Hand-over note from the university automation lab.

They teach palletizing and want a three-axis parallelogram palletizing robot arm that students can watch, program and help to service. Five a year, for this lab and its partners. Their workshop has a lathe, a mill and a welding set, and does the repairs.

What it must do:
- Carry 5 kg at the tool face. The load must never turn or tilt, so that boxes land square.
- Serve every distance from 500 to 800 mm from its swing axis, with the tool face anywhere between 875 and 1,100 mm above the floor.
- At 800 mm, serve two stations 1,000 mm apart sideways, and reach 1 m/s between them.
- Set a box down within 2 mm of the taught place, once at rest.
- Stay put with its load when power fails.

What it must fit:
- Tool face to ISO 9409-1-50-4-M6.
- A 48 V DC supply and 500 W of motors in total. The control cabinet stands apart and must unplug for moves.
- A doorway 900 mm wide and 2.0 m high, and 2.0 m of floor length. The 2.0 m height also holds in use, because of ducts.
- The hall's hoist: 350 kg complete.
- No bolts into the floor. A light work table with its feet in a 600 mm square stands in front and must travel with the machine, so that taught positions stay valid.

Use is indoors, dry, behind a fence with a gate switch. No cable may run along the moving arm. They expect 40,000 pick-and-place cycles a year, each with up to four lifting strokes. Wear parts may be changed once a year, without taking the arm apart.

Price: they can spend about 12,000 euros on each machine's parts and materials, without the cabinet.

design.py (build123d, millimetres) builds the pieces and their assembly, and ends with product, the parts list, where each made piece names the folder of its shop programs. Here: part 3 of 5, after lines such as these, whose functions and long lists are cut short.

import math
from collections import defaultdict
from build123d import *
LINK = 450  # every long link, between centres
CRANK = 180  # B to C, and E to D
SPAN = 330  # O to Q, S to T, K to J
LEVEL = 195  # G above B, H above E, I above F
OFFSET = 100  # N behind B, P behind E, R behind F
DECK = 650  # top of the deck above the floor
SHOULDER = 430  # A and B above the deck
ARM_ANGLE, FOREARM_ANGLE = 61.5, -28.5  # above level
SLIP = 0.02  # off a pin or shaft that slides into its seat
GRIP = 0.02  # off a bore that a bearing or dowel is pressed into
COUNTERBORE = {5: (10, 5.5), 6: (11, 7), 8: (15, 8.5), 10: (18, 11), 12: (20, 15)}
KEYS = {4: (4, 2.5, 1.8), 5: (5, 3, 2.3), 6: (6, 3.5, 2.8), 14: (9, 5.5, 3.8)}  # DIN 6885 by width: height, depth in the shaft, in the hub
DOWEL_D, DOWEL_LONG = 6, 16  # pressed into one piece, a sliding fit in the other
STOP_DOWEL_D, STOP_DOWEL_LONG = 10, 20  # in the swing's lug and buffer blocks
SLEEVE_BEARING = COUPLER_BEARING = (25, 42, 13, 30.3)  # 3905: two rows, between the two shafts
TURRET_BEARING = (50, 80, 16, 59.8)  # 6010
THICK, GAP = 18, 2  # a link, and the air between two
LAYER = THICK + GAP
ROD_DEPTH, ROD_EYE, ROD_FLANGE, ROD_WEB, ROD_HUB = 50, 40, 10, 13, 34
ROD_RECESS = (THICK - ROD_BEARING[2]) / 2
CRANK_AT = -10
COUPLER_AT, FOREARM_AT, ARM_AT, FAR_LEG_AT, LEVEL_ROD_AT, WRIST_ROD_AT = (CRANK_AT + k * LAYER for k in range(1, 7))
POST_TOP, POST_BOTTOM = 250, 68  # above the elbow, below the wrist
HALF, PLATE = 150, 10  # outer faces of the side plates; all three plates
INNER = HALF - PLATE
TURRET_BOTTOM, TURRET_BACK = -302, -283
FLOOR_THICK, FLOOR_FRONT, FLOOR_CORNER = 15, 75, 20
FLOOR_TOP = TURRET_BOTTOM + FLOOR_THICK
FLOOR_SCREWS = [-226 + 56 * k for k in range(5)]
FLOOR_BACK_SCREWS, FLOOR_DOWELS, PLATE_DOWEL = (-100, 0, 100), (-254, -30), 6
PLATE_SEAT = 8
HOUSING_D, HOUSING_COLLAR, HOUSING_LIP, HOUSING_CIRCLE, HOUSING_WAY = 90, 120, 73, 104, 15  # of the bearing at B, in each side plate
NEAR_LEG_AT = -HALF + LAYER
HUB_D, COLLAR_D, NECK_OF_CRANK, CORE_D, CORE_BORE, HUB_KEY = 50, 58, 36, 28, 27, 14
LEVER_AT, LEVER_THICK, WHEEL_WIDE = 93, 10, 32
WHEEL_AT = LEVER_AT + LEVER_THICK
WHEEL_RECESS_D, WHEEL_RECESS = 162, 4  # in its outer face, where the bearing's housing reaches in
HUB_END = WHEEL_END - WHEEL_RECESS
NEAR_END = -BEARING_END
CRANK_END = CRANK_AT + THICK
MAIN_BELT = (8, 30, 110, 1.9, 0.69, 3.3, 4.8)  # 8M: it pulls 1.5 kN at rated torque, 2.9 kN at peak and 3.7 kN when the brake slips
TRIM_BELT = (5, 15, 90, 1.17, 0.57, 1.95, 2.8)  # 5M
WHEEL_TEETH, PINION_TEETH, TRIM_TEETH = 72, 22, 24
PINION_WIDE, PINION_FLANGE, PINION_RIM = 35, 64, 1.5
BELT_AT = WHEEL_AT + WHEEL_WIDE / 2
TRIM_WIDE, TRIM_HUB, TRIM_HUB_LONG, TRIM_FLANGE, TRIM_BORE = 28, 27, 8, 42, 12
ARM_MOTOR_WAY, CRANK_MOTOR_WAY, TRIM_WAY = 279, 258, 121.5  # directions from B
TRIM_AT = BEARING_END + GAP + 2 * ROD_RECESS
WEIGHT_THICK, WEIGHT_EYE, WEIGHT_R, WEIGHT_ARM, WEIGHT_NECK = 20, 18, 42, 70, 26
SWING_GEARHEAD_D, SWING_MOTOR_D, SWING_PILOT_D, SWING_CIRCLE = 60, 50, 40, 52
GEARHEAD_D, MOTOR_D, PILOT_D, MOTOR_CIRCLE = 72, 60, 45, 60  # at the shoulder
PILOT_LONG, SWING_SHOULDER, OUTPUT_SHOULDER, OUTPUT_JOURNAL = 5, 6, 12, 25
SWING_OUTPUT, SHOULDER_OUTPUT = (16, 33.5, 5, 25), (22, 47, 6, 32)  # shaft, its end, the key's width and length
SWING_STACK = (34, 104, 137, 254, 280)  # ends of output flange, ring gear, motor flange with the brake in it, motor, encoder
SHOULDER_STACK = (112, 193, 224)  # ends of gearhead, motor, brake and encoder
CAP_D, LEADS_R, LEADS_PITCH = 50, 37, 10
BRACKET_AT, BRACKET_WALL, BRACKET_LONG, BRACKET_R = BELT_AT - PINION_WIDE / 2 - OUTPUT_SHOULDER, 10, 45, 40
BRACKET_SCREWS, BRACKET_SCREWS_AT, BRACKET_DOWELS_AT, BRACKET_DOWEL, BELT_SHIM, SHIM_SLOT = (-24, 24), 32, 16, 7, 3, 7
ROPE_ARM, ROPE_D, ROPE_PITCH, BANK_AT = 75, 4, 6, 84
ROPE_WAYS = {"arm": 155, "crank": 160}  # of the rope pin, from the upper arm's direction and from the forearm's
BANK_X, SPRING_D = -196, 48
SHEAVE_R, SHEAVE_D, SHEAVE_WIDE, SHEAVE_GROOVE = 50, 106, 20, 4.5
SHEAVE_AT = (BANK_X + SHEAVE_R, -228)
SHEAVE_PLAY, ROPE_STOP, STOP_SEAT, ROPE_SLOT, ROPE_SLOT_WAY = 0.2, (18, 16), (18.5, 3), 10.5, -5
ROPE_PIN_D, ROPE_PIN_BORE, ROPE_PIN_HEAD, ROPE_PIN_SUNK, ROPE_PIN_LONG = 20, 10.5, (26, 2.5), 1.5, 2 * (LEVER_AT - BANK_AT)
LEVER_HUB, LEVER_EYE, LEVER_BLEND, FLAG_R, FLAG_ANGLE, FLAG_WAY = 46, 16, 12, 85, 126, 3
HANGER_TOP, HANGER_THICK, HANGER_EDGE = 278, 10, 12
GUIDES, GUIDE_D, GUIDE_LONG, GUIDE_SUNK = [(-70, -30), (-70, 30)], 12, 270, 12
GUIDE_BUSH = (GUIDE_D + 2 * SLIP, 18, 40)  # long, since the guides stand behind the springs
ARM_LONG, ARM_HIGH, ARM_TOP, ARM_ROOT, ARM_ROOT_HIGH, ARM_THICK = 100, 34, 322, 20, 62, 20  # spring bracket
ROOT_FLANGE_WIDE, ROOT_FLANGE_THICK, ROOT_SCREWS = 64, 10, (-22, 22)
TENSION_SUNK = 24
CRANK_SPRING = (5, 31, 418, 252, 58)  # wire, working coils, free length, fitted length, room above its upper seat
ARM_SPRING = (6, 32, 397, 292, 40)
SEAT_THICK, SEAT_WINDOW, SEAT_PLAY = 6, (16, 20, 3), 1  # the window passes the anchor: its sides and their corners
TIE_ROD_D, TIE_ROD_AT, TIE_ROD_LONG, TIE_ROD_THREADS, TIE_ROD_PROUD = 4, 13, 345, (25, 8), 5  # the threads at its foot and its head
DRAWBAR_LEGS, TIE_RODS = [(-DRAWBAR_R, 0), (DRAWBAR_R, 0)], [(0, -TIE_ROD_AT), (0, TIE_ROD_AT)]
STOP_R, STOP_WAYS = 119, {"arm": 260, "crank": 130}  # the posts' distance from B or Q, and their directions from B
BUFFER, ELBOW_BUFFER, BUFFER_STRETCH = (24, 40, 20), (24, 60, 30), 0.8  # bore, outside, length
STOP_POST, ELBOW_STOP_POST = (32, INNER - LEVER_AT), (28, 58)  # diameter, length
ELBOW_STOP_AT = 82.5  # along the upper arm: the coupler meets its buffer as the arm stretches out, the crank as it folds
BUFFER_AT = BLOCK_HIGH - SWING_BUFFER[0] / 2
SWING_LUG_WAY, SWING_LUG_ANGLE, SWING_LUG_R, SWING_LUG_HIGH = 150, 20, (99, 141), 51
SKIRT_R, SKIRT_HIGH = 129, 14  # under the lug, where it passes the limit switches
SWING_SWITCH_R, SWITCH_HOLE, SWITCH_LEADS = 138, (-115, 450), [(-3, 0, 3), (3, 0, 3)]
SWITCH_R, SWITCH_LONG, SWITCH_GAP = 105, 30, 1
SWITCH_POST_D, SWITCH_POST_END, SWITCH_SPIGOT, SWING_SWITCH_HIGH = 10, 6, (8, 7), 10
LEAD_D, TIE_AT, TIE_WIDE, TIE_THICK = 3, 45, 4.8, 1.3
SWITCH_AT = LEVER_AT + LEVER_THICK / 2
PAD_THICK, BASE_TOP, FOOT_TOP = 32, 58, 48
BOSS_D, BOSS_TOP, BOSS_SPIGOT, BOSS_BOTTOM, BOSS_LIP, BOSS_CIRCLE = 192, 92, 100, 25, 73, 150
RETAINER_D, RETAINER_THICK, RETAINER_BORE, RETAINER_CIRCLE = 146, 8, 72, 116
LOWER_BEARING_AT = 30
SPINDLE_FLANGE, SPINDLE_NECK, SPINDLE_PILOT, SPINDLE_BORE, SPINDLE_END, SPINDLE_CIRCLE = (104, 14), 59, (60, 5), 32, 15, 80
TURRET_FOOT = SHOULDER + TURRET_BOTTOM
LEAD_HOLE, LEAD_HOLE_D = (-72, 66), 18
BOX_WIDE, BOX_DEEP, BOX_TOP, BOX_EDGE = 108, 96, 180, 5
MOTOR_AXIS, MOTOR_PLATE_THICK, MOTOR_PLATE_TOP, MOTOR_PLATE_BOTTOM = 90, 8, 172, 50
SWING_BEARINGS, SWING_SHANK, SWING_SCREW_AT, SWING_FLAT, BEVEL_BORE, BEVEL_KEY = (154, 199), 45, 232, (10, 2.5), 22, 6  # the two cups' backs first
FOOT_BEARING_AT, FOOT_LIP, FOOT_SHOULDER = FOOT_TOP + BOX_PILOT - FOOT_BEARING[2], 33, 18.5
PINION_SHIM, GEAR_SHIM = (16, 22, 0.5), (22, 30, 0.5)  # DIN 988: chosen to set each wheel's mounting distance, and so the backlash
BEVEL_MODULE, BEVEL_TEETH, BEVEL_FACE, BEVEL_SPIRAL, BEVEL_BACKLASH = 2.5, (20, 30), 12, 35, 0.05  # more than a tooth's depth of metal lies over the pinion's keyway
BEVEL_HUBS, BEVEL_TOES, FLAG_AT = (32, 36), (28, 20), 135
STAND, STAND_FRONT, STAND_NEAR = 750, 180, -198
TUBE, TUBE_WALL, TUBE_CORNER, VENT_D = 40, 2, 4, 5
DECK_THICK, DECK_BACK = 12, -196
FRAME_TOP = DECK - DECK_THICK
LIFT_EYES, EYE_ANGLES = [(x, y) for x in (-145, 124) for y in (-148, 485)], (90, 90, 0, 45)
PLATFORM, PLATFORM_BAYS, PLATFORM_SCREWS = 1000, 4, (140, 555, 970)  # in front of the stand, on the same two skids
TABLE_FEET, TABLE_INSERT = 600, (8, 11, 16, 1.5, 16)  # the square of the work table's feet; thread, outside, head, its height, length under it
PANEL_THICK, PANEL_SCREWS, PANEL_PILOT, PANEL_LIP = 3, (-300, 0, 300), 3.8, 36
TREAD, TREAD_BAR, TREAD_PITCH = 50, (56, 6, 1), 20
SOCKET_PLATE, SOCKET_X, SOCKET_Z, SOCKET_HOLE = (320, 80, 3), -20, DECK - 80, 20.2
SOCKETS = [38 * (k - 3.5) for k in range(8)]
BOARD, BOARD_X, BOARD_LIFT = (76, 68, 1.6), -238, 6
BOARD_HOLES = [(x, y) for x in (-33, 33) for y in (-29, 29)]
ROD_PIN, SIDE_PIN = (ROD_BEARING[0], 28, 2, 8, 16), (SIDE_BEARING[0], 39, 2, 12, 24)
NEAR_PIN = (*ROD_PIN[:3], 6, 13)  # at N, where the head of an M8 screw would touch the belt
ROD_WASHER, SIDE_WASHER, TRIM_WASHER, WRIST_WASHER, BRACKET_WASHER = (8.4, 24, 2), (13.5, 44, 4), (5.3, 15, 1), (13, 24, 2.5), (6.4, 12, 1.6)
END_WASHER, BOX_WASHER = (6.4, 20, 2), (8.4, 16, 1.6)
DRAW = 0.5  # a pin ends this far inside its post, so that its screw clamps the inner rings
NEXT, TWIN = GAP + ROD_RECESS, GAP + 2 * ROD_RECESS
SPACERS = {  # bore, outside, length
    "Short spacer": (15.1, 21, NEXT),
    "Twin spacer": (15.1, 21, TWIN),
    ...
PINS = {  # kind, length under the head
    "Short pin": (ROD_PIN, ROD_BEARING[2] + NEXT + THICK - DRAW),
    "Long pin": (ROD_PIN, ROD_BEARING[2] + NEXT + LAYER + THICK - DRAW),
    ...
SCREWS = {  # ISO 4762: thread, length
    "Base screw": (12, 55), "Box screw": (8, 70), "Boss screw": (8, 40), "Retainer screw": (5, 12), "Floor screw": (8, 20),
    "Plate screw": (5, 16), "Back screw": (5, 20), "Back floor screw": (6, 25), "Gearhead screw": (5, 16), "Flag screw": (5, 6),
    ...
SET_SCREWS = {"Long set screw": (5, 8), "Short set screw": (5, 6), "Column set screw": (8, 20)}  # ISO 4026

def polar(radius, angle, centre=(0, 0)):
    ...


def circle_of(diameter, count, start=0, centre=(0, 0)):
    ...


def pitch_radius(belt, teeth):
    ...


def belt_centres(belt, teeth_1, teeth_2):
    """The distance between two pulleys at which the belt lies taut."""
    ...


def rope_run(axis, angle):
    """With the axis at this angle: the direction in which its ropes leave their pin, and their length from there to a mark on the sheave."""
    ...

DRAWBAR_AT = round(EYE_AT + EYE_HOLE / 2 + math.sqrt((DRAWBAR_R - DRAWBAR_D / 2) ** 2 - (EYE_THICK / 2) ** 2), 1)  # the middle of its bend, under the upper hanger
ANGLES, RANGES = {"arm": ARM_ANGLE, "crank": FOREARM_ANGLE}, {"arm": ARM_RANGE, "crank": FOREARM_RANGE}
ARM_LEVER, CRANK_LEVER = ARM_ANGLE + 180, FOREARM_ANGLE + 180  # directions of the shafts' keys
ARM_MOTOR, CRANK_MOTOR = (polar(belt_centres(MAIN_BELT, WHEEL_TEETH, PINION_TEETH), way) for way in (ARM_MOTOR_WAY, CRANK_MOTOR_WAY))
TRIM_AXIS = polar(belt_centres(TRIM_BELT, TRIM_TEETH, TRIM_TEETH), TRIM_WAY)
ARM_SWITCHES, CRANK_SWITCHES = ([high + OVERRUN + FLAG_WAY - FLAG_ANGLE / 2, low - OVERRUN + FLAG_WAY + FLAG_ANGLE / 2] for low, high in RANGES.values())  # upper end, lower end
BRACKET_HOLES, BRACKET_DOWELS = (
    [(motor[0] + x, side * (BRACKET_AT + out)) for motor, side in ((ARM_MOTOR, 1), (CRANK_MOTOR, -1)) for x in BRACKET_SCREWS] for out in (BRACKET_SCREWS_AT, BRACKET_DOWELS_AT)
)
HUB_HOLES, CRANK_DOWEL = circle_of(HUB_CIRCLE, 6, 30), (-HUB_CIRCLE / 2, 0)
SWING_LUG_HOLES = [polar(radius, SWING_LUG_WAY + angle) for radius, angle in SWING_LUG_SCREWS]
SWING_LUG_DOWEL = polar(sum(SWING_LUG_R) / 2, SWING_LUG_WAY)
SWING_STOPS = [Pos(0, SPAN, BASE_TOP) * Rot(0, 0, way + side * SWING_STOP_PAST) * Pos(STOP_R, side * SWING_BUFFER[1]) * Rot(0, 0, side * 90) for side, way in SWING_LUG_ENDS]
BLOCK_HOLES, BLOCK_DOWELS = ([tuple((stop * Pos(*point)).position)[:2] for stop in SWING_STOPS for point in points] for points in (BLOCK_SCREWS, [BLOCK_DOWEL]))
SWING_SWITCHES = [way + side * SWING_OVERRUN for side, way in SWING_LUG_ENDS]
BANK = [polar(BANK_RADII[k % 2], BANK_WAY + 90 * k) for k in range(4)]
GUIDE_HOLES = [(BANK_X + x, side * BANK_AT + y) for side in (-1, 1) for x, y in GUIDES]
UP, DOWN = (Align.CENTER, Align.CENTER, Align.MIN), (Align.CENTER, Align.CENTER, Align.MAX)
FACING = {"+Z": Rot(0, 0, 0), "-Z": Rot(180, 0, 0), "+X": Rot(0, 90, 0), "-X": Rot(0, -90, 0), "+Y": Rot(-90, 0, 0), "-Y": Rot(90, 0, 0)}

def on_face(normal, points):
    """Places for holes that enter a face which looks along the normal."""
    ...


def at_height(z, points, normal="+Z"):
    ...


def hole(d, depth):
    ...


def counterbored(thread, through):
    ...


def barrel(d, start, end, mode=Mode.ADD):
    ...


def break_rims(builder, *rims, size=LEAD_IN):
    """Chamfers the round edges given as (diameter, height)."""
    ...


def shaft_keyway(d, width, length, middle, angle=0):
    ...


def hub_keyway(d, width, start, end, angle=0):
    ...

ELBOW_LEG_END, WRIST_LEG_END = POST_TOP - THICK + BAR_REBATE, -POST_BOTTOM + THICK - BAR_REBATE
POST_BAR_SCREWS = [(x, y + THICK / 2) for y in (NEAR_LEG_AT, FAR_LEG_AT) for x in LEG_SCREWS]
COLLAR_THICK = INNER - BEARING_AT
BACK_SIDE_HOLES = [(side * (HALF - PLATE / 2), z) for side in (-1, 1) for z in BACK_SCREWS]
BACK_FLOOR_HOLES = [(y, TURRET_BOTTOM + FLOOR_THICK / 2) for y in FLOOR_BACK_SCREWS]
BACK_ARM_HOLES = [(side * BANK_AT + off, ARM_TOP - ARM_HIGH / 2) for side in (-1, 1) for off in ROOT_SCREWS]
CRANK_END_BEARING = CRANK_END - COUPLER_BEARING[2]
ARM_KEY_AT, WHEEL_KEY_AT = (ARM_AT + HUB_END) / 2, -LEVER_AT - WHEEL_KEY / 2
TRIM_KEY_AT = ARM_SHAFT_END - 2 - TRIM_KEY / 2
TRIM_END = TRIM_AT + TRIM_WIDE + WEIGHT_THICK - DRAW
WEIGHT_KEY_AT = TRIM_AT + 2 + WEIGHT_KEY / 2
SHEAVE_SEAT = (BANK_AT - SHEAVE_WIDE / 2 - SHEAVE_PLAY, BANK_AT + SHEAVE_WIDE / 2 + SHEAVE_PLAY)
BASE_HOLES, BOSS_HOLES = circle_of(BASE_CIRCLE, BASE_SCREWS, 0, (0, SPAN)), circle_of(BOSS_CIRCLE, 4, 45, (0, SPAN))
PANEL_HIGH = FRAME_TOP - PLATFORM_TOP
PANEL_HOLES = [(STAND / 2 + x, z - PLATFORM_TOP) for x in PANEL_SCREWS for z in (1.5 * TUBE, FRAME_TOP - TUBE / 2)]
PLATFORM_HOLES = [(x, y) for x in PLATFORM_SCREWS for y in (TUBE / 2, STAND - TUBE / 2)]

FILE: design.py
TABLE_HOLES = [((PLATFORM + x) / 2, (STAND + y) / 2) for x in (-TABLE_FEET, TABLE_FEET) for y in (-TABLE_FEET, TABLE_FEET)]  # between the bearers


def tread_plate(long, wide, holes):
    """From the origin. Its bars lie on the slant; there are none where a screw's head bears."""
    Box(long, wide, PANEL_THICK, align=Align.MIN)
    with at_height(PANEL_THICK, holes):
        hole(5, PANEL_THICK)
    cells = [((TREAD * i, TREAD * k), 45 + 90 * i) for i in range(1, long // TREAD) for k in range(1, wide // TREAD) if (i + k) % 2]
    bars = [(polar(TREAD_PITCH * n, angle + 90, middle), angle) for middle, angle in cells for n in (-1, 0, 1)]
    with Locations(*[Pos(*middle, PANEL_THICK) * Rot(0, 0, angle) for middle, angle in bars if min(math.dist(middle, at) for at in holes) > TREAD_BAR[0] / 2 + 6]):
        Box(*TREAD_BAR, align=UP)


def make_platform_plate():
    with BuildPart() as plate:
        tread_plate(PLATFORM, STAND, PLATFORM_HOLES + TABLE_HOLES)
        with at_height(PANEL_THICK, TABLE_HOLES):
            hole(TABLE_INSERT[1] - GRIP, PANEL_THICK)
    return plate.part


def make_table_insert():
    """A rivet nut. Its head bears on z = 0, and stands higher than the tread's bars, so that a foot lies level on it."""
    size, d, head, high, length = TABLE_INSERT
    with BuildPart() as insert:
        barrel(head, 0, high)
        barrel(d, -length, 0)
        barrel(size, -length, high, Mode.SUBTRACT)
    return insert.part

def make_tread_panel():
    """Its lower edge is y = 0; the top edge is folded outward."""
    with BuildPart() as plate:
        with BuildSketch(Plane.YZ) as fold:
            with Locations((PANEL_HIGH, 0)):
                Rectangle(PANEL_THICK, PANEL_LIP, align=Align.MIN)
            fillet(fold.vertices().sort_by_distance((PANEL_HIGH + PANEL_THICK, 0, 0))[0], PANEL_THICK - 0.5)
        extrude(amount=STAND)
        with Locations(*[Pos(TREAD * i / 2, PANEL_HIGH + PANEL_THICK, (PANEL_LIP + PANEL_THICK) / 2) * FACING["+Y"] * Rot(0, 0, 45 + 90 * (i // 2)) for i in range(1, 2 * STAND // TREAD)]):
            Box(TREAD / 2, *TREAD_BAR[1:], align=UP)
        tread_plate(STAND, PANEL_HIGH, PANEL_HOLES)
    return plate.part


def make_gearhead(d, pilot, circle, length):
    with BuildPart() as case:
        barrel(d, -length, 0)
        barrel(pilot - 2 * SLIP, 0, PILOT_LONG)
        barrel(OUTPUT_JOURNAL + 0.1, -20, PILOT_LONG, Mode.SUBTRACT)
        barrel(2 * OUTPUT_JOURNAL + 0.1, -28.1, -19.9, Mode.SUBTRACT)
        with at_height(0, circle_of(circle, 4, 45)):
            hole(5, 14)
    return case.part


def make_can(d, start, end):
    """One length of a gearmotor's body."""
    with BuildPart() as can:
        barrel(d, -end, -start)
        break_rims(can, (d, -end), size=1)
    return can.part


def make_swing_encoder():
    with BuildPart() as encoder:
        barrel(SWING_MOTOR_D / 2, -SWING_STACK[3] - 6, -SWING_STACK[3])
        with Locations((0, 0, -SWING_STACK[4])):
            Box(30, 30, SWING_STACK[4] - SWING_STACK[3] - 6, align=UP)
    return encoder.part


def make_shoulder_brake():
    """Brake and encoder under one cap; the leads leave its terminal box toward the gearhead."""
    with BuildPart() as cap:
        barrel(CAP_D, -SHOULDER_STACK[2], -SHOULDER_STACK[1])
        with Locations((0, 0, -SHOULDER_STACK[1] - 2)):
            Box(LEADS_R + 6, 3 * LEADS_PITCH + 2, 26, align=(Align.MIN, Align.CENTER, Align.MAX))
    return cap.part


KEY_START, OUTPUT_THREAD = 1.5, 14


def make_output_shaft(shoulder, d, end, key_wide, key_long):
    """With its planet carrier's flange, its keyway and the thread in its end."""
    with BuildPart() as shaft:
        barrel(2 * OUTPUT_JOURNAL, -28, -20)
        barrel(OUTPUT_JOURNAL, -20, shoulder)
        barrel(d - SLIP, 0, end)
        break_rims(shaft, (d - SLIP, end))
        shaft_keyway(d, key_wide, key_long, shoulder + KEY_START + key_long / 2)
        with Locations((0, 0, end)):
            hole(6, OUTPUT_THREAD)
    return shaft.part


def key_place(d, width, middle):
    return Pos(d / 2 - KEYS[width][1], 0, middle) * FACING["+X"]


def key_top(d, width):
    return d / 2 - KEYS[width][1] + KEYS[width][0]


def pulley_teeth(belt, teeth, start, end, phase=0):
    tip = pitch_radius(belt, teeth) - belt[4]
    with BuildSketch(Plane.XY.offset(start)) as rim:
        Circle(tip)
        with PolarLocations(tip, teeth, phase):
            SlotOverall(2 * belt[5] + 0.4, belt[6] + 0.5, mode=Mode.SUBTRACT)
    extrude(rim.sketch, amount=end - start)


def make_shoulder_wheel():
    with BuildPart() as wheel:
        pulley_teeth(MAIN_BELT, WHEEL_TEETH, 0, WHEEL_WIDE, 180 / WHEEL_TEETH)
        barrel(HUB_D, 0, WHEEL_WIDE, Mode.SUBTRACT)
        hub_keyway(HUB_D, HUB_KEY, 0, WHEEL_WIDE)
        barrel(WHEEL_RECESS_D, WHEEL_WIDE - WHEEL_RECESS, WHEEL_WIDE, Mode.SUBTRACT)
        with at_height(WHEEL_WIDE - WHEEL_RECESS, HUB_HOLES):
            counterbored(8, WHEEL_WIDE)
        with at_height(WHEEL_WIDE, circle_of(126, 6)):
            hole(32, WHEEL_WIDE)
    return wheel.part


def make_motor_pulley():
    with BuildPart() as pulley:
        pulley_teeth(MAIN_BELT, PINION_TEETH, 0, PINION_WIDE)
        for start in (0, PINION_WIDE - PINION_RIM):
            barrel(PINION_FLANGE, start, start + PINION_RIM)
        barrel(SHOULDER_OUTPUT[0], 0, PINION_WIDE, Mode.SUBTRACT)
        hub_keyway(SHOULDER_OUTPUT[0], SHOULDER_OUTPUT[2], 0, PINION_WIDE)
        with on_face("+X", [(PINION_FLANGE / 2, 0, PINION_WIDE / 2)]):
            hole(5, PINION_FLANGE / 2)
    return pulley.part


def make_trim_pulley():
    """Its hub is at the +z end."""
    toothed = TRIM_WIDE - TRIM_HUB_LONG
    with BuildPart() as pulley:
        pulley_teeth(TRIM_BELT, TRIM_TEETH, 0, toothed)
        for start in (0, toothed - 1.5):
            barrel(TRIM_FLANGE, start, start + 1.5)
        barrel(TRIM_HUB, toothed, TRIM_WIDE)
        barrel(TRIM_BORE, 0, TRIM_WIDE, Mode.SUBTRACT)
        hub_keyway(TRIM_BORE, 4, 0, TRIM_WIDE)
        with on_face("+X", [(TRIM_HUB / 2, 0, TRIM_WIDE - TRIM_HUB_LONG / 2)]):
            hole(5, TRIM_HUB / 2)
    return pulley.part


def make_belt(belt, teeth_1, teeth_2):
    """Round pulley 1 at the origin and pulley 2 on +x; its width is centred on z = 0."""
    pitch, wide, count, back, land, high, root = belt
    r1, r2, centres = pitch_radius(belt, teeth_1), pitch_radius(belt, teeth_2), belt_centres(belt, teeth_1, teeth_2)
    leaves = math.degrees(math.acos((r1 - r2) / centres))
    wrap, run = r1 * math.radians(180 - leaves), math.sqrt(centres**2 - (r1 - r2) ** 2)

    def spot(s, out):
        """s along the pitch line from the far side of pulley 1, and out from that line."""
        s = (s + pitch * count / 2) % (pitch * count) - pitch * count / 2
        if abs(s) < wrap:
            x, y = polar(r1 + out, 180 - math.degrees(abs(s) / r1))
        elif abs(s) < wrap + run:
            x, y = polar(abs(s) - wrap, leaves - 90, polar(r1 + out, leaves))
        else:
            x, y = polar(r2 + out, leaves - math.degrees((abs(s) - wrap - run) / r2), (centres, 0))
        return x, y if s >= 0 else -y

    tooth = [(-0.5, 0), (-0.42, 0.6), (-0.17, 1), (0.17, 1), (0.42, 0.6), (0.5, 0)]
    with BuildPart() as loop:
        with BuildSketch():
            with BuildLine():
                ThreePointArc(spot(-wrap, back), spot(0, back), spot(wrap, back))
                ThreePointArc(spot(-wrap - run, back), spot(pitch * count / 2, back), spot(wrap + run, back))
                for side in (-1, 1):
                    Line(spot(side * wrap, back), spot(side * (wrap + run), back))
            make_face()
            Polygon(*[spot(-k * pitch - u * root, 0.05 - land - h * high) for k in range(count) for u, h in tooth], align=None, mode=Mode.SUBTRACT)
        extrude(amount=wide / 2, both=True)
    return loop.part


def bevel_wheel(which, back, bore, key, screw_at, phase):
    """A spiral bevel wheel with its apex at the origin and its back at z = back."""
    teeth, m, hand = BEVEL_TEETH[which], BEVEL_MODULE, 1 - 2 * which
    cone, reach = math.atan2(teeth, BEVEL_TEETH[1 - which]), m * math.hypot(*BEVEL_TEETH) / 2
    virtual, pressure = m * teeth / 2 / math.cos(cone), math.radians(20)

    def flank(out):
        slope = math.acos(min(1, virtual * math.cos(pressure) / (virtual + out)))
        half = (math.pi * m / 4 - BEVEL_BACKLASH / 4) / virtual + math.tan(pressure) - pressure - math.tan(slope) + slope
        return (virtual + out) * math.cos(half) - virtual, (virtual + out) * math.sin(half)

    def on_cone(along, out):
        out *= along / reach
        return along * math.sin(cone) + out * math.cos(cone), along * math.cos(cone) - out * math.sin(cone)

    with BuildPart() as tooth:
        for along in (reach - BEVEL_FACE * k / 3 for k in range(4)):
            twist = hand * math.degrees(math.tan(math.radians(BEVEL_SPIRAL)) * math.log(along / reach) / math.sin(cone))
            foot, waist, middle, tip = (tuple(c * along / reach for c in flank(out * m)) for out in (-1.6, -0.45, 0.3, 0.95))
            with BuildSketch(Plane(Rot(0, 0, twist) * Rot(0, math.degrees(cone), 0) * Pos(0, 0, along))):
                with BuildLine():
                    ThreePointArc(waist, middle, tip)
                    Polyline((tip[0], 0), tip)
                    Polyline(waist, (foot[0], 0.9 * waist[1]), (foot[0], 0))
                    mirror(about=Plane.XZ)
                make_face()
        loft()
    toe, heel = on_cone(reach - BEVEL_FACE - 0.3, -1.3 * m), on_cone(reach + 0.3, -1.3 * m)
    rear, front = (BEVEL_HUBS[which] / 2, heel[1] + 3), BEVEL_TOES[which]
    with BuildPart() as wheel:
        with BuildSketch(Plane.XZ):
            Polygon((bore / 2, front), (toe[0] - 1, front), toe, heel, (heel[0] - 1.5, rear[1]), rear, (rear[0], back), (bore / 2, back), align=None)
        revolve(axis=Axis.Z)
        with PolarLocations(0, teeth, phase):
            add(tooth.part)
        hub_keyway(bore, key, 0, back)
        with on_face("+X", [(rear[0], 0, screw_at)]):
            hole(5, rear[0])
    return wheel.part


BEVEL_BACKS = (BOX_WIDE / 2 + MOTOR_PLATE_THICK - SWING_SHOULDER - PINION_SHIM[2], SWING_BEARINGS[0] - MOTOR_AXIS - GEAR_SHIM[2])
BEVEL_SCREWS_AT = (BEVEL_BACKS[0] - 7, FLAG_AT - MOTOR_AXIS)


def make_bevel_pinion():
    return bevel_wheel(0, BEVEL_BACKS[0], SWING_OUTPUT[0], SWING_OUTPUT[2], BEVEL_SCREWS_AT[0], 0)


def make_bevel_gear():
    return bevel_wheel(1, BEVEL_BACKS[1], BEVEL_BORE, BEVEL_KEY, BEVEL_SCREWS_AT[1], 90 + 180 / BEVEL_TEETH[1])


# ================================================================ Where each copy sits, and in which order it goes in
NEAR, FAR, FRONT, REAR, ABOVE, BELOW = (0, -1, 0), (0, 1, 0), (1, 0, 0), (-1, 0, 0), (0, 0, 1), (0, 0, -1)
PLACES, BODIES, JOINS = defaultdict(list), defaultdict(list), []

B = (0, DECK + SHOULDER)  # (x, z) of the level pivots; A, M and L lie in line with B, E and F
E = polar(LINK, ARM_ANGLE, B)
F = polar(LINK, FOREARM_ANGLE, E)
C, D = (polar(CRANK, CRANK_LEVER, point) for point in (B, E))
G, H, I = ((x, z + LEVEL) for x, z in (B, E, F))
N, P, R = ((x - OFFSET, z) for x, z in (B, E, F))
ON_DECK, ON_Q, IN_TURRET = Pos(0, 0, DECK), Pos(0, SPAN, DECK), Pos(0, SPAN, B[1])


def off_b(point):
    return point[0], B[1] + point[1]


def upright(point, y, way=NEAR, angle=0):
    """Stands a flat piece at (x, z), with its own z toward the near or the far side and its own x at this angle above level."""
    return Pos(point[0], y, point[1]) * Rot(90, 0, 0) * Rot(0, 0, angle) * Rot(0 if way == NEAR else 180, 0, 0)


def way_of(place):
    """The direction of a placed piece's own z."""
    return tuple(round(v, 4) for v in place.z_axis.direction)


def other(way):
    return tuple(-v for v in way)


def copy(piece, body, place):
    PLACES[piece].append(place)
    BODIES[body].append(f"{piece}-{len(PLACES[piece])}")
    return BODIES[body][-1]


def join(how, one, *others):
    JOINS.extend([one, other, how] for other in others)


def put(names, way=None, travel=60, **more):
    return [{"put": [names] if isinstance(names, str) else list(names), **({"from": way, "travel": travel} if way else {}), **more}]


def group(name, steps, way=None, travel=60, **more):
    """Is built aside, and then put in as one."""
    return [{"group": name, "steps": steps}] + put("@" + name, way, travel, **more)


def fit(piece, body, *places, travel=60):
    """Copies that come in along their own z: screws, washers, spacers."""
    return put([copy(piece, body, place) for place in places], way_of(places[0]), travel)


def screws(piece, body, place, points, z=0, normal="+Z"):
    return fit(piece, body, *[place * Pos(x, y, z) * FACING[normal] for x, y in points], travel=SCREWS[piece][1] + 20)


def bearing(kind, inner_body, outer_body, place, housing=None, travel=60, way=None):
    """Goes in along the z of its place, or from the way named; pressed if a housing is named, else a sliding fit that is shut in."""
    rings = [copy(f"{kind} inner ring", inner_body, place), copy(f"{kind} outer ring", outer_body, place)]
    if housing:
        join("press", housing, rings[1])
    return put(rings, way or way_of(place), travel)


def key(piece, body, shaft, d, width, middle):
    place = shaft * key_place(d, width, middle)
    return fit(piece, body, place, travel=20)


def set_screw(piece, body, hub, d, width, z):
    """Bears on the key."""
    return fit(piece, body, hub * Pos(key_top(d, width) + SET_SCREWS[piece][1], 0, z) * FACING["+X"], travel=35)


def dowels(body, host, place, points, z, depth=DOWEL_LONG / 2, piece="Dowel"):
    """Pressed so deep into the host's face at z."""
    names = [copy(piece, body, place * Pos(x, y, z - depth)) for x, y in points]
    join("press", host, *names)
    return put(names, way_of(place), 25)


def end_stop(body, place, kind="Stop"):
    """A post with its buffer, screwed down on the place."""
    piece, length, high = ("Buffer", STOP_POST[1], BUFFER[2]) if kind == "Stop" else ("Elbow buffer", ELBOW_STOP_POST[1], ELBOW_BUFFER[2])
    post, buffer = copy(f"{kind} post", body, place), copy(piece, body, place * Pos(0, 0, length - high))
    join("press", post, buffer)
    return put(post, way_of(place)) + put(buffer, way_of(place), 40) + screws(f"{kind} screw", body, place, [(0, 0)], length - COUNTERBORE[10][1])


def circlip(piece, body, place, host, travel=60):
    name = copy(piece, body, place)
    join("snap", host, name)
    return put(name, way_of(place), travel)


def link(piece, body, point, angle, near_face, way, ends):
    """A link with its bearings pressed in. ends: {distance along the link: the body that holds the pin there}."""
    place = upright(point, near_face + (THICK if way == NEAR else 0), way, angle)
    name = copy(piece, body, place)
    return put(name) + [step for along, post in ends.items() for step in bearing("Rod bearing", post, body, place * Pos(along, 0, ROD_RECESS), name)]


def spacer_at(piece, body, point, near_end, way, travel=65):
    return fit(piece, body, upright(point, near_end + (SPACERS[piece][2] if way == NEAR else 0), way), travel=travel)


def pivot(piece, body, point, head, way):
    """A pin whose head bears at y = head: the step that puts it in, and those that draw it up from the other side with a washer and a screw."""
    kind, length = PINS[piece]
    washer, size, screw = {ROD_PIN: ("Pivot washer", ROD_WASHER, "Pivot screw"), NEAR_PIN: ("End washer", END_WASHER, "End screw"), SIDE_PIN: ("Side pivot washer", SIDE_WASHER, "Side pivot screw")}[kind]
    place = upright(point, head, way)
    back = place * Pos(0, 0, -length - DRAW) * FACING["-Z"]
    return fit(piece, body, place, travel=length + 10), fit(washer, body, back, travel=25) + screws(screw, body, back, [(0, 0)], size[2])


def switch(body, place, nut_at, piece="Proximity switch"):
    return fit(piece, body, place, travel=SWITCH_LONG + 5) + fit("Switch nut", body, place * Pos(0, 0, nut_at), travel=20)


# ---- Stand
STAND_MIDDLE, RAIL_AT = Pos(STAND_FRONT - STAND / 2, STAND_NEAR + STAND / 2, 0), (STAND - TUBE) / 2
SOCKET_PLACES = [upright((SOCKET_X + x, SOCKET_Z), STAND_NEAR + STAND, FAR, 180) for x in SOCKETS]


def build_stand():
    sides = [STAND_MIDDLE * Rot(0, 0, 90 * k) for k in range(4)]
    crosswise = lambda piece, x, z: copy(piece, "frame", Pos(x, STAND_MIDDLE.position.Y, z) * Rot(0, 0, 90))
    standing = lambda piece, x, y, z: copy(piece, "frame", STAND_MIDDLE * Pos(x, y, z) * Rot(0, 0, -90) * FACING["+X"])
    skid_places = [STAND_MIDDLE * Pos(PLATFORM / 2, y, TUBE / 2) for y in (-RAIL_AT, RAIL_AT)]
    skids = [copy("Skid", "frame", place) for place in skid_places]
    joists = [crosswise("Cross bearer", STAND_FRONT + TUBE / 2 + (PLATFORM - TUBE) * k / PLATFORM_BAYS, TUBE / 2) for k in range(PLATFORM_BAYS + 1)]
    high = [copy("Front rail" if k == 1 else "Stand rail", "frame", side * Pos(0, -RAIL_AT, FRAME_TOP - TUBE / 2)) for k, side in enumerate(sides)]
    bearer, deck = crosswise("Cross bearer", DECK_BACK + TUBE / 2, FRAME_TOP - TUBE / 2), copy("Deck", "frame", ON_DECK)
    plate = copy("Socket plate", "frame", upright((SOCKET_X, SOCKET_Z), STAND_NEAR + STAND, FAR, 180))
    steps = put(skids[0]) + put(joists, FAR) + put(skids[1], FAR)
    for joist in joists:
        join("weld", joist, *skids)
    for x, rail_above, piece, way in ((RAIL_AT, high[1], "Panel bearer", FRONT), (-RAIL_AT, high[3], "Cross bearer", REAR)):
        legs = [standing("Corner leg", x, y, FRAME_TOP / 2) for y in (-RAIL_AT, RAIL_AT)]
        low, middle = crosswise(piece, STAND_MIDDLE.position.X + x, 1.5 * TUBE), standing("Middle leg", x, 0, (FRAME_TOP + TUBE) / 2)
        for leg, skid in zip(legs, skids):
            join("weld", leg, skid, low, rail_above)
        join("weld", middle, low, rail_above)
        steps += put(legs, ABOVE) + put(low, way) + put(middle, ABOVE)
    for k in range(4):
        join("weld", high[k], high[k - 1])
    join("weld", bearer, high[0], high[2])
    join("weld", deck, bearer, *high[:3])
    join("weld", plate, high[2])
    steps += [step for name in (*high, bearer, deck) for step in put(name, ABOVE)] + put(plate, FAR)
    for normal, x in (("+X", (STAND + PLATFORM) / 2), ("-X", -(STAND + PLATFORM) / 2)):
        for skid, place in zip(skids, skid_places):
            steps += fit("Tube plug", "frame", place * Pos(x, 0, 0) * FACING[normal], travel=30)
            join("press", skid, BODIES["frame"][-1])
    steps += put([copy("Power socket" if k in (0, 2, 4) else "Signal socket", "frame", place) for k, place in enumerate(SOCKET_PLACES)], NEAR, 40)
    steps += fit("Socket nut", "frame", *[place * Pos(0, 0, SOCKET_PLATE[2]) for place in SOCKET_PLACES])
    corner = Pos(STAND_FRONT, STAND_NEAR, TUBE)
    for piece, place, holes in (("Platform plate", corner, PLATFORM_HOLES), ("Tread panel", corner * Pos(0, 0, PANEL_THICK) * Plane.YZ.location, PANEL_HOLES)):
        steps += put(copy(piece, "frame", place), ABOVE, 60 if place is corner else PANEL_HIGH + 20) + fit("Panel screw", "frame", *[place * Pos(x, y, PANEL_THICK) for x, y in holes])
    steps += fit("Table insert", "frame", *[corner * Pos(x, y, PANEL_THICK) for x, y in TABLE_HOLES], travel=30)
    join("press", "Platform plate-1", *BODIES["frame"][-len(TABLE_HOLES):])
    return steps + fit("Lifting eye", "frame", *[ON_DECK * Pos(x, y) * Rot(0, 0, angle) for (x, y), angle in zip(LIFT_EYES, EYE_ANGLES)])


# ---- Base and turret bearing
SWING_SWITCH_AT = BASE_TOP + SWING_SWITCH_HIGH


def build_base():
    wide = TURRET_BEARING[2]
    steps = put(copy("Base", "frame", ON_DECK)) + fit("Turret boss", "frame", ON_Q)
    steps += screws("Boss screw", "frame", ON_DECK, BOSS_HOLES, PAD_THICK, "-Z")
    steps += bearing("Turret bearing", "turret", "frame", ON_Q * Pos(0, 0, LOWER_BEARING_AT), travel=90)
    steps += fit("Turret outer spacer", "frame", ON_Q * Pos(0, 0, LOWER_BEARING_AT + wide)) + fit("Turret inner spacer", "turret", ON_Q * Pos(0, 0, LOWER_BEARING_AT + wide))
    steps += bearing("Turret bearing", "turret", "frame", ON_Q * Pos(0, 0, BOSS_TOP - wide))
    steps += fit("Bearing retainer", "frame", ON_Q * Pos(0, 0, BOSS_TOP))
    steps += screws("Retainer screw", "frame", ON_Q, circle_of(RETAINER_CIRCLE, 4), BOSS_TOP + RETAINER_THICK - COUNTERBORE[5][1])
    steps += fit("Turret spindle", "turret", ON_Q, travel=100) + fit("Spindle nut", "turret", ON_Q * Pos(0, 0, LOWER_BEARING_AT) * FACING["-Z"])
    steps += fit("Spindle grommet", "turret", ON_Q * Pos(0, 0, TURRET_FOOT + SPINDLE_PILOT[1])) + fit("Lead grommet", "frame", ON_DECK * Pos(*LEAD_HOLE, FOOT_TOP))
    join("press", "Turret spindle-1", "Spindle grommet-1")
    join("press", "Base-1", "Lead grommet-1")
    steps += bearing("Foot bearing", "column", "frame", ON_DECK * Pos(0, 0, FOOT_BEARING_AT), "Base-1")
    for way in SWING_SWITCHES:
        steps += fit("Swing switch post", "frame", ON_Q * Rot(0, 0, way) * Pos(SWING_SWITCH_R, 0, BASE_TOP))
        join("press", "Base-1", BODIES["frame"][-1])
    steps += dowels("frame", "Base-1", ON_DECK, BLOCK_DOWELS, BASE_TOP, STOP_DOWEL_LONG / 2, "Stop dowel")
    for n, stop in enumerate(SWING_STOPS, 1):
        block = put(copy("Buffer block", "frame", ON_DECK * stop)) + fit("Swing buffer", "frame", ON_DECK * stop * Pos(0, 0, BUFFER_AT) * FACING["-X"], travel=30)
        steps += group(f"swing stop {n}", block, ABOVE)
    steps += screws("Block screw", "frame", ON_DECK, BLOCK_HOLES, PAD_THICK, "-Z")
    steps = fit("Foot pad", "frame", ON_DECK) + group("base", steps, ABOVE, 60) + screws("Base screw", "frame", ON_DECK, BASE_HOLES, BASE_TOP - COUNTERBORE[12][1])
    face = SKIRT_R + SWITCH_GAP
    for way in SWING_SWITCHES:
        steps += switch("frame", ON_Q * Rot(0, 0, way) * Pos(face, 0, SWING_SWITCH_AT) * FACING["+X"], SWING_SWITCH_R + SWITCH_POST_D / 2 - face, "Swing limit switch")
    steps += fit("Switch grommet", "frame", ON_DECK * Pos(*SWITCH_HOLE))
    join("press", "Deck-1", "Switch grommet-1")
    return steps


# ---- Turret. Each shoulder axis: its name, the side that its belt and springs are on, its motor, lever and switches
AXES = {"arm": (FAR, ARM_MOTOR, ARM_MOTOR_WAY, ARM_LEVER, ARM_SWITCHES), "crank": (NEAR, CRANK_MOTOR, CRANK_MOTOR_WAY, CRANK_LEVER, CRANK_SWITCHES)}
BANKS = {"arm": ("Arm spring", "Arm drawbar", ARM_SPRING), "crank": ("Crank spring", "Crank drawbar", CRANK_SPRING)}
ON_FLOOR, ON_BOARD = IN_TURRET * Pos(0, 0, FLOOR_TOP), IN_TURRET * Pos(BOARD_X, 0, FLOOR_TOP + BOARD_LIFT)
BACK_PLATE = IN_TURRET * Pos(TURRET_BACK, 0, 0) * Plane.YZ.location * FACING["-Z"] * Rot(0, 0, 180)


def across(axis, distance):
    """The y that lies so far out from the turret's middle, on this axis's side."""
    return SPAN + AXES[axis][0][1] * distance


def motor_place(axis):
    way, motor = AXES[axis][:2]
    return upright(off_b(motor), across(axis, BRACKET_AT), way, 0 if way == NEAR else 180)


def spring_ends(axis):
    """Heights of the lower hanger's top, and of the springs' two ends."""
    length, room = BANKS[axis][2][3:]
    top = B[1] + HANGER_TOP - HANGER_THICK - room
    return top - TIE_ROD_LONG + TIE_ROD_PROUD + HANGER_THICK, top - SEAT_THICK - length, top - SEAT_THICK


def build_floor():
    under = IN_TURRET * Pos(0, 0, TURRET_BOTTOM)
    floor, rods = copy("Turret floor", "turret", under), [copy("Guide rod", "turret", ON_FLOOR * Pos(x, y)) for x, y in GUIDE_HOLES]
    join("press", floor, *rods)
    steps = put(floor) + put(rods, ABOVE) + dowels("turret", floor, ON_FLOOR, BRACKET_DOWELS, 0, BRACKET_DOWEL)
    for axis, (way, motor, *_) in AXES.items():
        edge = upright(off_b((0, TURRET_BOTTOM + FLOOR_THICK / 2)), across(axis, INNER), way)
        steps += dowels("turret", floor, edge, [(x, 0) for x in FLOOR_DOWELS], 0, DOWEL_LONG - PLATE_DOWEL)
        steps += fit("Belt shim", "turret", ON_FLOOR * Pos(motor[0], way[1] * BRACKET_AT) * Rot(0, 0, 0 if way == FAR else 180))
    steps += put([copy(f"{axis.capitalize()} motor bracket", "turret", motor_place(axis)) for axis in AXES], ABOVE)
    lug = copy("Swing lug", "turret", under * Rot(0, 0, SWING_LUG_WAY))
    steps += group("swing lug", put(lug) + dowels("turret", lug, under, [SWING_LUG_DOWEL], 0, STOP_DOWEL_LONG / 2, "Stop dowel"), BELOW)
    steps += screws("Lug screw", "turret", ON_FLOOR, SWING_LUG_HOLES, -COUNTERBORE[8][1])
    steps += fit("Bracket washer", "turret", *[under * Pos(x, y) * FACING["-Z"] for x, y in BRACKET_HOLES])
    steps += screws("Bracket screw", "turret", under, BRACKET_HOLES, -BRACKET_WASHER[2], "-Z")
    steps = group("floor", steps, ABOVE) + screws("Floor screw", "turret", ON_FLOOR, circle_of(SPINDLE_CIRCLE, 6), -COUNTERBORE[8][1])
    for axis, (way, motor, toward, _, _) in AXES.items():
        place, shaft = motor_place(axis), upright(off_b(motor), across(axis, BRACKET_AT), way, toward + 180)
        parts = [copy(piece, "turret", place) for piece in ("Shoulder gearhead", "Shoulder motor", "Shoulder brake")]
        steps += put(parts + [copy("Shoulder output shaft", f"{axis} pinion", shaft)], other(way), 330)
        steps += screws("Gearhead screw", "turret", place, circle_of(MOTOR_CIRCLE, 4, 45), BRACKET_WALL - COUNTERBORE[5][1])
        steps += key("Pulley key", f"{axis} pinion", shaft, SHOULDER_OUTPUT[0], SHOULDER_OUTPUT[2], OUTPUT_SHOULDER + KEY_START + SHOULDER_OUTPUT[3] / 2)
        steps += fit("Motor pulley", f"{axis} pinion", shaft * Pos(0, 0, OUTPUT_SHOULDER))
        steps += set_screw("Long set screw", f"{axis} pinion", shaft, SHOULDER_OUTPUT[0], SHOULDER_OUTPUT[2], OUTPUT_SHOULDER + PINION_WIDE / 2)
    steps += fit("Board spacer", "turret", *[ON_BOARD * Pos(x, y, -BOARD_LIFT) for x, y in BOARD_HOLES])
    steps += fit("Brake board", "turret", ON_BOARD) + screws("Board screw", "turret", ON_BOARD, BOARD_HOLES, BOARD[2])
    return steps


def side_plate_steps(axis, plate, kind):
    """The switch posts, pressed into a side plate, its end stop, and its housing with a bearing of this kind."""
    way, angles = AXES[axis][0], AXES[axis][4]
    posts = [copy("Switch post", "turret", upright(off_b(polar(SWITCH_R, angle)), across(axis, INNER), other(way), angle)) for angle in angles]
    join("press", plate, *posts)
    steps = put(posts, other(way)) + end_stop("turret", upright(off_b(polar(STOP_R, STOP_WAYS[axis])), across(axis, INNER), other(way)))
    place = upright(B, across(axis, INNER), other(way), HOUSING_WAY)
    housing = copy("Bearing housing", "turret", place)
    steps += group(f"{axis} housing", put(housing) + bearing(kind, axis, "turret", place * Pos(0, 0, -PLATE_SEAT), housing), other(way))
    return steps + screws("Housing screw", "turret", place, circle_of(HOUSING_CIRCLE, 4), COLLAR_THICK - COUNTERBORE[5][1])


def plate_screws(axis):
    place = upright(off_b((0, TURRET_BOTTOM + FLOOR_THICK / 2)), across(axis, HALF - COUNTERBORE[5][1]), AXES[axis][0])
    return screws("Plate screw", "turret", place, [(x, 0) for x in FLOOR_SCREWS])


def rope_pin(axis):
    return polar(ROPE_ARM, ANGLES[axis] + ROPE_WAYS[axis], B)


def lever_and_wheel(axis, piece):
    way, angle = AXES[axis][0], AXES[axis][3]
    name = copy(piece, axis, upright(B, across(axis, LEVER_AT + LEVER_THICK / 2) + LEVER_THICK / 2, NEAR, angle))
    eye = copy("Rope eye", f"{axis} eye", upright(rope_pin(axis), across(axis, BANK_AT), NEAR, rope_run(axis, ANGLES[axis])[0]))
    place = upright(rope_pin(axis), across(axis, LEVER_AT), other(way))
    steps = group(f"{axis} rope pin", put(copy("Rope pin", axis, place)) + put(eye, way), other(way))
    steps += screws("Rope pin screw", axis, place, [(0, 0)], ROPE_PIN_LONG + ROPE_PIN_HEAD[1])
    return group(f"{axis} lever", put(name) + steps, way, 110) + fit("Shoulder wheel", axis, upright(B, across(axis, WHEEL_AT), way, angle), travel=100)


def hub_screws(piece, axis, face, way):
    return screws(piece, axis, upright(B, face, way, AXES[axis][3]), HUB_HOLES, -COUNTERBORE[8][1])


def shoulder_belt(axis):
    """Endless: it is laid over its pinion before the side plate on that side goes on."""
    return put(copy("Shoulder belt", "turret", upright(B, across(axis, BELT_AT), NEAR, AXES[axis][2])), in_place="wound")


def trim_pulley(body, shaft):
    steps = fit("Trim pulley", body, shaft * Pos(0, 0, TRIM_AT))
    return steps + set_screw("Short set screw", body, shaft, TRIM_BORE, 4, TRIM_AT + TRIM_WIDE - TRIM_HUB_LONG / 2)

def build_far_plate():
    trim_shaft = upright(off_b(TRIM_AXIS), SPAN, FAR, ARM_LEVER)
    plate = copy("Far plate", "turret", upright(B, SPAN + HALF))
    far = put(plate) + side_plate_steps("arm", plate, "Shaft bearing")
    far += bearing("Rod bearing", "trim", "turret", upright(off_b(TRIM_AXIS), SPAN + INNER + PLATE_SEAT), plate)
    far += put(copy("Trim shaft", "trim", trim_shaft), NEAR, 90) + spacer_at("Twin spacer", "trim", off_b(TRIM_AXIS), SPAN + TRIM_AT - TWIN, FAR)
    far += key("Weight key", "trim", trim_shaft, TRIM_BORE, 4, WEIGHT_KEY_AT) + trim_pulley("trim", trim_shaft)
    end = trim_shaft * Pos(0, 0, TRIM_END + DRAW)
    far += fit("Trim weight", "trim", end * Pos(0, 0, -WEIGHT_THICK)) + fit("Trim washer", "trim", end) + screws("Trim screw", "trim", end, [(0, 0)], TRIM_WASHER[2])
    return shoulder_belt("arm") + group("far plate", far, FAR, 80) + plate_screws("arm")


def build_arm_shaft():
    place = upright(B, SPAN, FAR, ARM_LEVER)
    arm = put(copy("Arm shaft", "arm", place)) + key("Arm key", "arm", place, HUB_D, HUB_KEY, ARM_KEY_AT)
    upper = link("Upper arm", "arm", B, ARM_ANGLE, SPAN + ARM_AT, NEAR, {LINK: "forearm"})
    upper += end_stop("arm", upright(polar(ELBOW_STOP_AT, ARM_ANGLE, B), SPAN + ARM_AT + (THICK - ROD_WEB) / 2), "Elbow stop")
    arm += group("upper arm", upper, FAR, 150) + fit("Arm spacer", "arm", place * Pos(0, 0, ARM_AT + THICK), travel=130)
    arm += lever_and_wheel("arm", "Balance lever") + hub_screws("Arm hub screw", "arm", SPAN + HUB_END, FAR) + fit("End shim", "arm", place * Pos(0, 0, HUB_END))
    steps = group("arm shaft", arm, NEAR, 360) + key("Trim key", "arm", place, TRIM_BORE, 4, TRIM_KEY_AT) + trim_pulley("arm", place)
    belt = copy("Trim belt", "turret", upright(B, SPAN + TRIM_AT + (TRIM_WIDE - TRIM_HUB_LONG) / 2, NEAR, TRIM_WAY))
    return steps + put(belt, in_place="wound")  # endless: it goes on together with its second pulley


def build_crank_shaft():
    place = upright(B, SPAN, FAR, CRANK_LEVER)
    shaft = copy("Crank shaft", "crank", place)
    crank = put(shaft) + key("Wheel key", "crank", place, HUB_D, HUB_KEY, WHEEL_KEY_AT) + dowels("crank", shaft, place, [CRANK_DOWEL], CRANK_AT)
    crank += bearing("Coupler bearing", "arm", "crank", place * Pos(0, 0, CRANK_END_BEARING), shaft) + bearing("Sleeve bearing", "arm", "crank", upright(B, SPAN + NEAR_END + SLEEVE_BEARING[2]), shaft)
    crank += lever_and_wheel("crank", "Crank lever") + hub_screws("Wheel screw", "crank", SPAN - HUB_END, NEAR)
    join("press", shaft, "Crank lever-1", "Shoulder wheel-2")
    crank += fit("Crank", "crank", place * Pos(0, 0, CRANK_AT)) + hub_screws("Crank screw", "crank", SPAN + CRANK_END, FAR)
    return group("crank shaft", crank, NEAR, 200) + fit("End shim", "crank", upright(B, SPAN - HUB_END)) + shoulder_belt("crank")


def build_sheaves():
    point = off_b(SHEAVE_AT)
    rod = copy("Sheave rod", "turret", upright(point, SPAN, FAR))
    join("press", "Far plate-1", rod)
    steps = put(rod)
    for axis, (way, *_) in AXES.items():
        place, body = upright(point, across(axis, BANK_AT - SHEAVE_WIDE / 2), way), f"{axis} sheave"
        sheave, bush = copy("Sheave", body, place), copy("Sheave bush", body, place)
        join("press", sheave, bush)
        steps += group(body, put(sheave) + put(bush, way), way, 90) + circlip("Sheave circlip", "turret", upright(point, across(axis, SHEAVE_SEAT[1]), way), rod)
    return group("sheaves", steps, NEAR, 320)


def build_switches():
    face, steps = FLAG_R + SWITCH_GAP, []
    for axis in AXES:
        for angle in AXES[axis][4]:
            steps += switch("turret", upright(B, across(axis, SWITCH_AT), NEAR, angle) * Pos(face, 0, 0) * FACING["+X"], SWITCH_R + SWITCH_POST_D / 2 - face)
    ties = [copy("Cable tie", "turret", upright(off_b(SHEAVE_AT), across(axis, TIE_AT), NEAR, 180)) for axis in AXES]
    join("tie", "Sheave rod-1", *ties)
    return steps + put(ties, in_place="tied")


def spring_bank(axis, under):
    """On the bench: each spring is pressed down over its guide, with a packing between its upper seat and the hanger, and the drawbar's nuts are run on."""
    (spring, bar, _), (_, low, high), body = BANKS[axis], spring_ends(axis), f"{axis} hanger"
    steps = put(copy("Upper hanger", "turret", under))
    for n, (x, y) in enumerate(BANK, 1):
        foot, head = (Pos(BANK_X + x, across(axis, BANK_AT) + y, z) for z in (low - SEAT_THICK, high))
        loop, anchor = copy(bar, "turret", under * Pos(x, y, -DRAWBAR_AT)), copy("Spring anchor", "turret", under * Pos(x, y) * FACING["-Z"])
        join("linked", loop, anchor)
        steps += group(f"{axis} drawbar {n}", put(loop) + put(anchor, along=loop), BELOW)
        rods = [copy("Tie rod", body, head * Pos(*at, SEAT_THICK - TIE_ROD_LONG)) for at in TIE_RODS]
        steps += group(f"{axis} tie rods {n}", put(copy("Upper spring seat", body, head)) + put(rods, BELOW), BELOW, 350)
        for piece in ("Spring guide", spring):
            steps += put(copy(piece, "turret", foot * Pos(0, 0, SEAT_THICK)), BELOW, 350)
        steps += put(copy("Lower spring seat", "turret", foot), BELOW, 100)
        steps += fit("Drawbar nut", "turret", *[foot * Pos(*at) * FACING["-Z"] for at in DRAWBAR_LEGS], travel=100)
    return group(f"{axis} upper hanger", steps, BELOW, 180)


def lower_hanger(axis):
    body, top = f"{axis} hanger", Pos(BANK_X, across(axis, BANK_AT), spring_ends(axis)[0])
    hanger = copy("Lower hanger", body, top * Pos(0, 0, -HANGER_THICK))
    bushes = [copy("Guide bush", body, top * Pos(x, y, -GUIDE_BUSH[2])) for x, y in GUIDES]
    join("press", hanger, *bushes)
    parts = put(hanger) + put(bushes, ABOVE) + fit("Rope stop", body, top * Pos(0, 0, -STOP_SEAT[1]))
    join("rests", BODIES[body][-1], hanger)
    rods = [top * Pos(x, y) * Pos(*at) for x, y in BANK for at in TIE_RODS]
    steps = put([copy("Tie rod nut", body, rod) for rod in rods], BELOW, 30) + group(f"{axis} lower hanger", parts, BELOW)
    return steps + fit("Tie rod nut", body, *[rod * Pos(0, 0, -HANGER_THICK) * FACING["-Z"] for rod in rods])


def build_balancer():
    """Each bank hangs from its bracket as it goes onto its guide rods. Once the ropes are in, the tension screws take the load, and the packings come out."""
    steps = []
    for axis in AXES:
        top = Pos(BANK_X, across(axis, BANK_AT), B[1] + HANGER_TOP)
        bank = put(copy("Spring bracket", "turret", upright(off_b((TURRET_BACK, ARM_TOP)), across(axis, BANK_AT) + ARM_THICK / 2)))
        bank += screws("Tension screw", "turret", top, [(0, 0)], ARM_TOP - HANGER_TOP - TENSION_SUNK) + fit("Tension nut", "turret", top * Pos(0, 0, ARM_TOP - ARM_HIGH - HANGER_TOP) * FACING["-Z"], travel=190)
        under = top * Pos(0, 0, -HANGER_THICK)
        bank += spring_bank(axis, under) + fit("Tension nut", "turret", under * FACING["-Z"], travel=400) + lower_hanger(axis)
        steps += group(f"{axis} bank", bank, ABOVE, 640)
    steps += put(copy("Back plate", "turret", BACK_PLATE), ABOVE, 640)
    steps += screws("Back screw", "turret", BACK_PLATE, BACK_SIDE_HOLES, PLATE) + screws("Back floor screw", "turret", BACK_PLATE, BACK_FLOOR_HOLES, PLATE)
    return steps + screws("Spring bracket screw", "turret", BACK_PLATE, BACK_ARM_HOLES, -ROOT_FLANGE_THICK, "-Z")


# ---- Main arm, with its levelling and redundant rods: built up layer by layer from the far plate, so that every spacer goes onto a pin that is there
def leg(piece, body, point, near_face):
    """With the dowel in its end."""
    place, end = upright(point, SPAN + near_face + THICK), ELBOW_LEG_END if body == "elbow post" else WRIST_LEG_END
    name = copy(piece, body, place)
    return put(name) + dowels(body, name, place * Pos(0, end, THICK / 2) * FACING["+Y" if end > 0 else "-Y"], [(0, 0)], 0)


def near_ring(layer):
    return SPAN + layer + ROD_RECESS


def far_ring(layer):
    return SPAN + layer + THICK - ROD_RECESS


def build_levelling_rods():
    pin_g, screw_g = pivot("Far plate pin", "turret", G, near_ring(LEVEL_ROD_AT), NEAR)
    pin_h, screw_h = pivot("Long pin", "elbow post", H, far_ring(WRIST_ROD_AT), FAR)
    pin_i, screw_i = pivot("Long pin", "wrist post", I, far_ring(WRIST_ROD_AT), FAR)
    rod = link("Rod", "arm levelling rod", G, ARM_ANGLE, SPAN + LEVEL_ROD_AT, NEAR, {0: "turret", LINK: "elbow post"})
    steps = group("arm levelling rod", rod + pin_g + spacer_at("Plate spacer", "turret", G, far_ring(LEVEL_ROD_AT), FAR), NEAR) + screw_g
    rod = link("Rod", "forearm levelling rod", H, FOREARM_ANGLE, SPAN + WRIST_ROD_AT, FAR, {0: "elbow post", LINK: "wrist post"}) + pin_h + pin_i
    rod += spacer_at("Twin spacer", "elbow post", H, far_ring(LEVEL_ROD_AT), NEAR) + spacer_at("Long spacer", "wrist post", I, SPAN + FAR_LEG_AT + THICK, NEAR)
    steps += group("forearm levelling rod", rod, FAR) + spacer_at("Short spacer", "elbow post", H, SPAN + FAR_LEG_AT + THICK, NEAR)
    return steps, screw_h + screw_i


def build_main_arm():
    steps, level_screws = build_levelling_rods()
    pin_e, screw_e = pivot("Long pin", "forearm", E, far_ring(FAR_LEG_AT), FAR)
    elbow = leg("Elbow far leg", "elbow post", E, FAR_LEG_AT) + bearing("Rod bearing", "forearm", "elbow post", upright(E, far_ring(FAR_LEG_AT)), "Elbow far leg-1")
    steps += group("elbow far leg", elbow + pin_e + spacer_at("Twin spacer", "forearm", E, far_ring(ARM_AT), NEAR), NEAR)
    wrist = leg("Wrist far leg", "wrist post", F, FAR_LEG_AT) + fit("Nut pin", "wrist post", upright(F, SPAN + FAR_LEG_AT + THICK, FAR), travel=90)
    steps += group("wrist far leg", wrist + spacer_at("Long spacer", "wrist post", F, far_ring(FOREARM_AT), NEAR), NEAR) + level_screws

    steps += build_arm_shaft() + spacer_at("Short spacer", "forearm", E, SPAN + FOREARM_AT + THICK, NEAR)
    steps += group("forearm", link("Forearm", "forearm", E, FOREARM_ANGLE, SPAN + FOREARM_AT, NEAR, {LINK: "wrist post"}), NEAR) + screw_e
    under_nut = upright(F, near_ring(FOREARM_AT) - NEXT)
    steps += spacer_at("Short spacer", "wrist post", F, near_ring(FOREARM_AT) - NEXT, NEAR)
    steps += fit("Wrist washer", "wrist post", under_nut, travel=40) + fit("Wrist nut", "wrist post", under_nut * Pos(0, 0, WRIST_WASHER[2]), travel=40)

    pin_c, screw_c = pivot("Short pin", "crank", C, far_ring(COUPLER_AT), FAR)
    pin_d, screw_d = pivot("Short pin", "forearm", D, near_ring(COUPLER_AT), NEAR)
    rod = link("Rod", "coupler", C, ARM_ANGLE, SPAN + COUPLER_AT, NEAR, {0: "crank", LINK: "forearm"}) + pin_c + pin_d
    rod += spacer_at("Short spacer", "crank", C, SPAN + CRANK_END, NEAR) + spacer_at("Short spacer", "forearm", D, far_ring(COUPLER_AT), FAR)
    return steps + group("coupler", rod, NEAR) + screw_d + build_crank_shaft() + screw_c


def build_near_side():
    """The near plate goes on with the first redundant rod, whose screw is then out of reach."""
    rod_19, rod_21 = -HALF - LAYER, -HALF
    pin_n, screw_n = pivot("Near plate pin", "turret", N, near_ring(rod_19), NEAR)
    pin_p, screw_p = pivot("Long pin", "elbow post", P, near_ring(rod_19), NEAR)
    pin_r, screw_r = pivot("Short pin", "wrist post", R, near_ring(rod_21), NEAR)
    plate = copy("Near plate", "turret", upright(B, SPAN - INNER))
    near = put(plate) + side_plate_steps("crank", plate, "Crank bearing")
    rod = link("Rod", "arm redundant rod", N, ARM_ANGLE, SPAN + rod_19, NEAR, {0: "turret", LINK: "elbow post"}) + pin_n + pin_p
    rod += spacer_at("Short spacer", "turret", N, far_ring(rod_19), FAR) + spacer_at("Twin spacer", "elbow post", P, far_ring(rod_19), FAR)
    steps = group("near plate", near + group("arm redundant rod", rod, NEAR) + screw_n, NEAR, 80) + plate_screws("crank")

    rod = link("Rod", "forearm redundant rod", P, FOREARM_ANGLE, SPAN + rod_21, NEAR, {0: "elbow post", LINK: "wrist post"}) + pin_r
    steps += group("forearm redundant rod", rod, FAR)
    bars = (Pos(E[0], SPAN, E[1] + POST_TOP - THICK), Pos(F[0], SPAN, F[1] - POST_BOTTOM + THICK) * Rot(0, 180, 0))
    for piece, body, axis, pin, screw, bar in zip(("Elbow near leg", "Wrist near leg"), ("elbow post", "wrist post"), (E, F), (P, R), (screw_p, screw_r), bars):
        steps += spacer_at("Short spacer", body, pin, far_ring(rod_21), FAR) + group(piece.lower(), leg(piece, body, axis, NEAR_LEG_AT), FAR, 40) + screw
        steps += fit("Post bar", body, bar) + screws("Leg screw", body, bar, POST_BAR_SCREWS, THICK - COUNTERBORE[8][1])
    return steps


# ---- Swing drive and side arm
APEX = ON_DECK * Pos(0, 0, MOTOR_AXIS)
MOTOR_FACE = -BOX_WIDE / 2 - MOTOR_PLATE_THICK
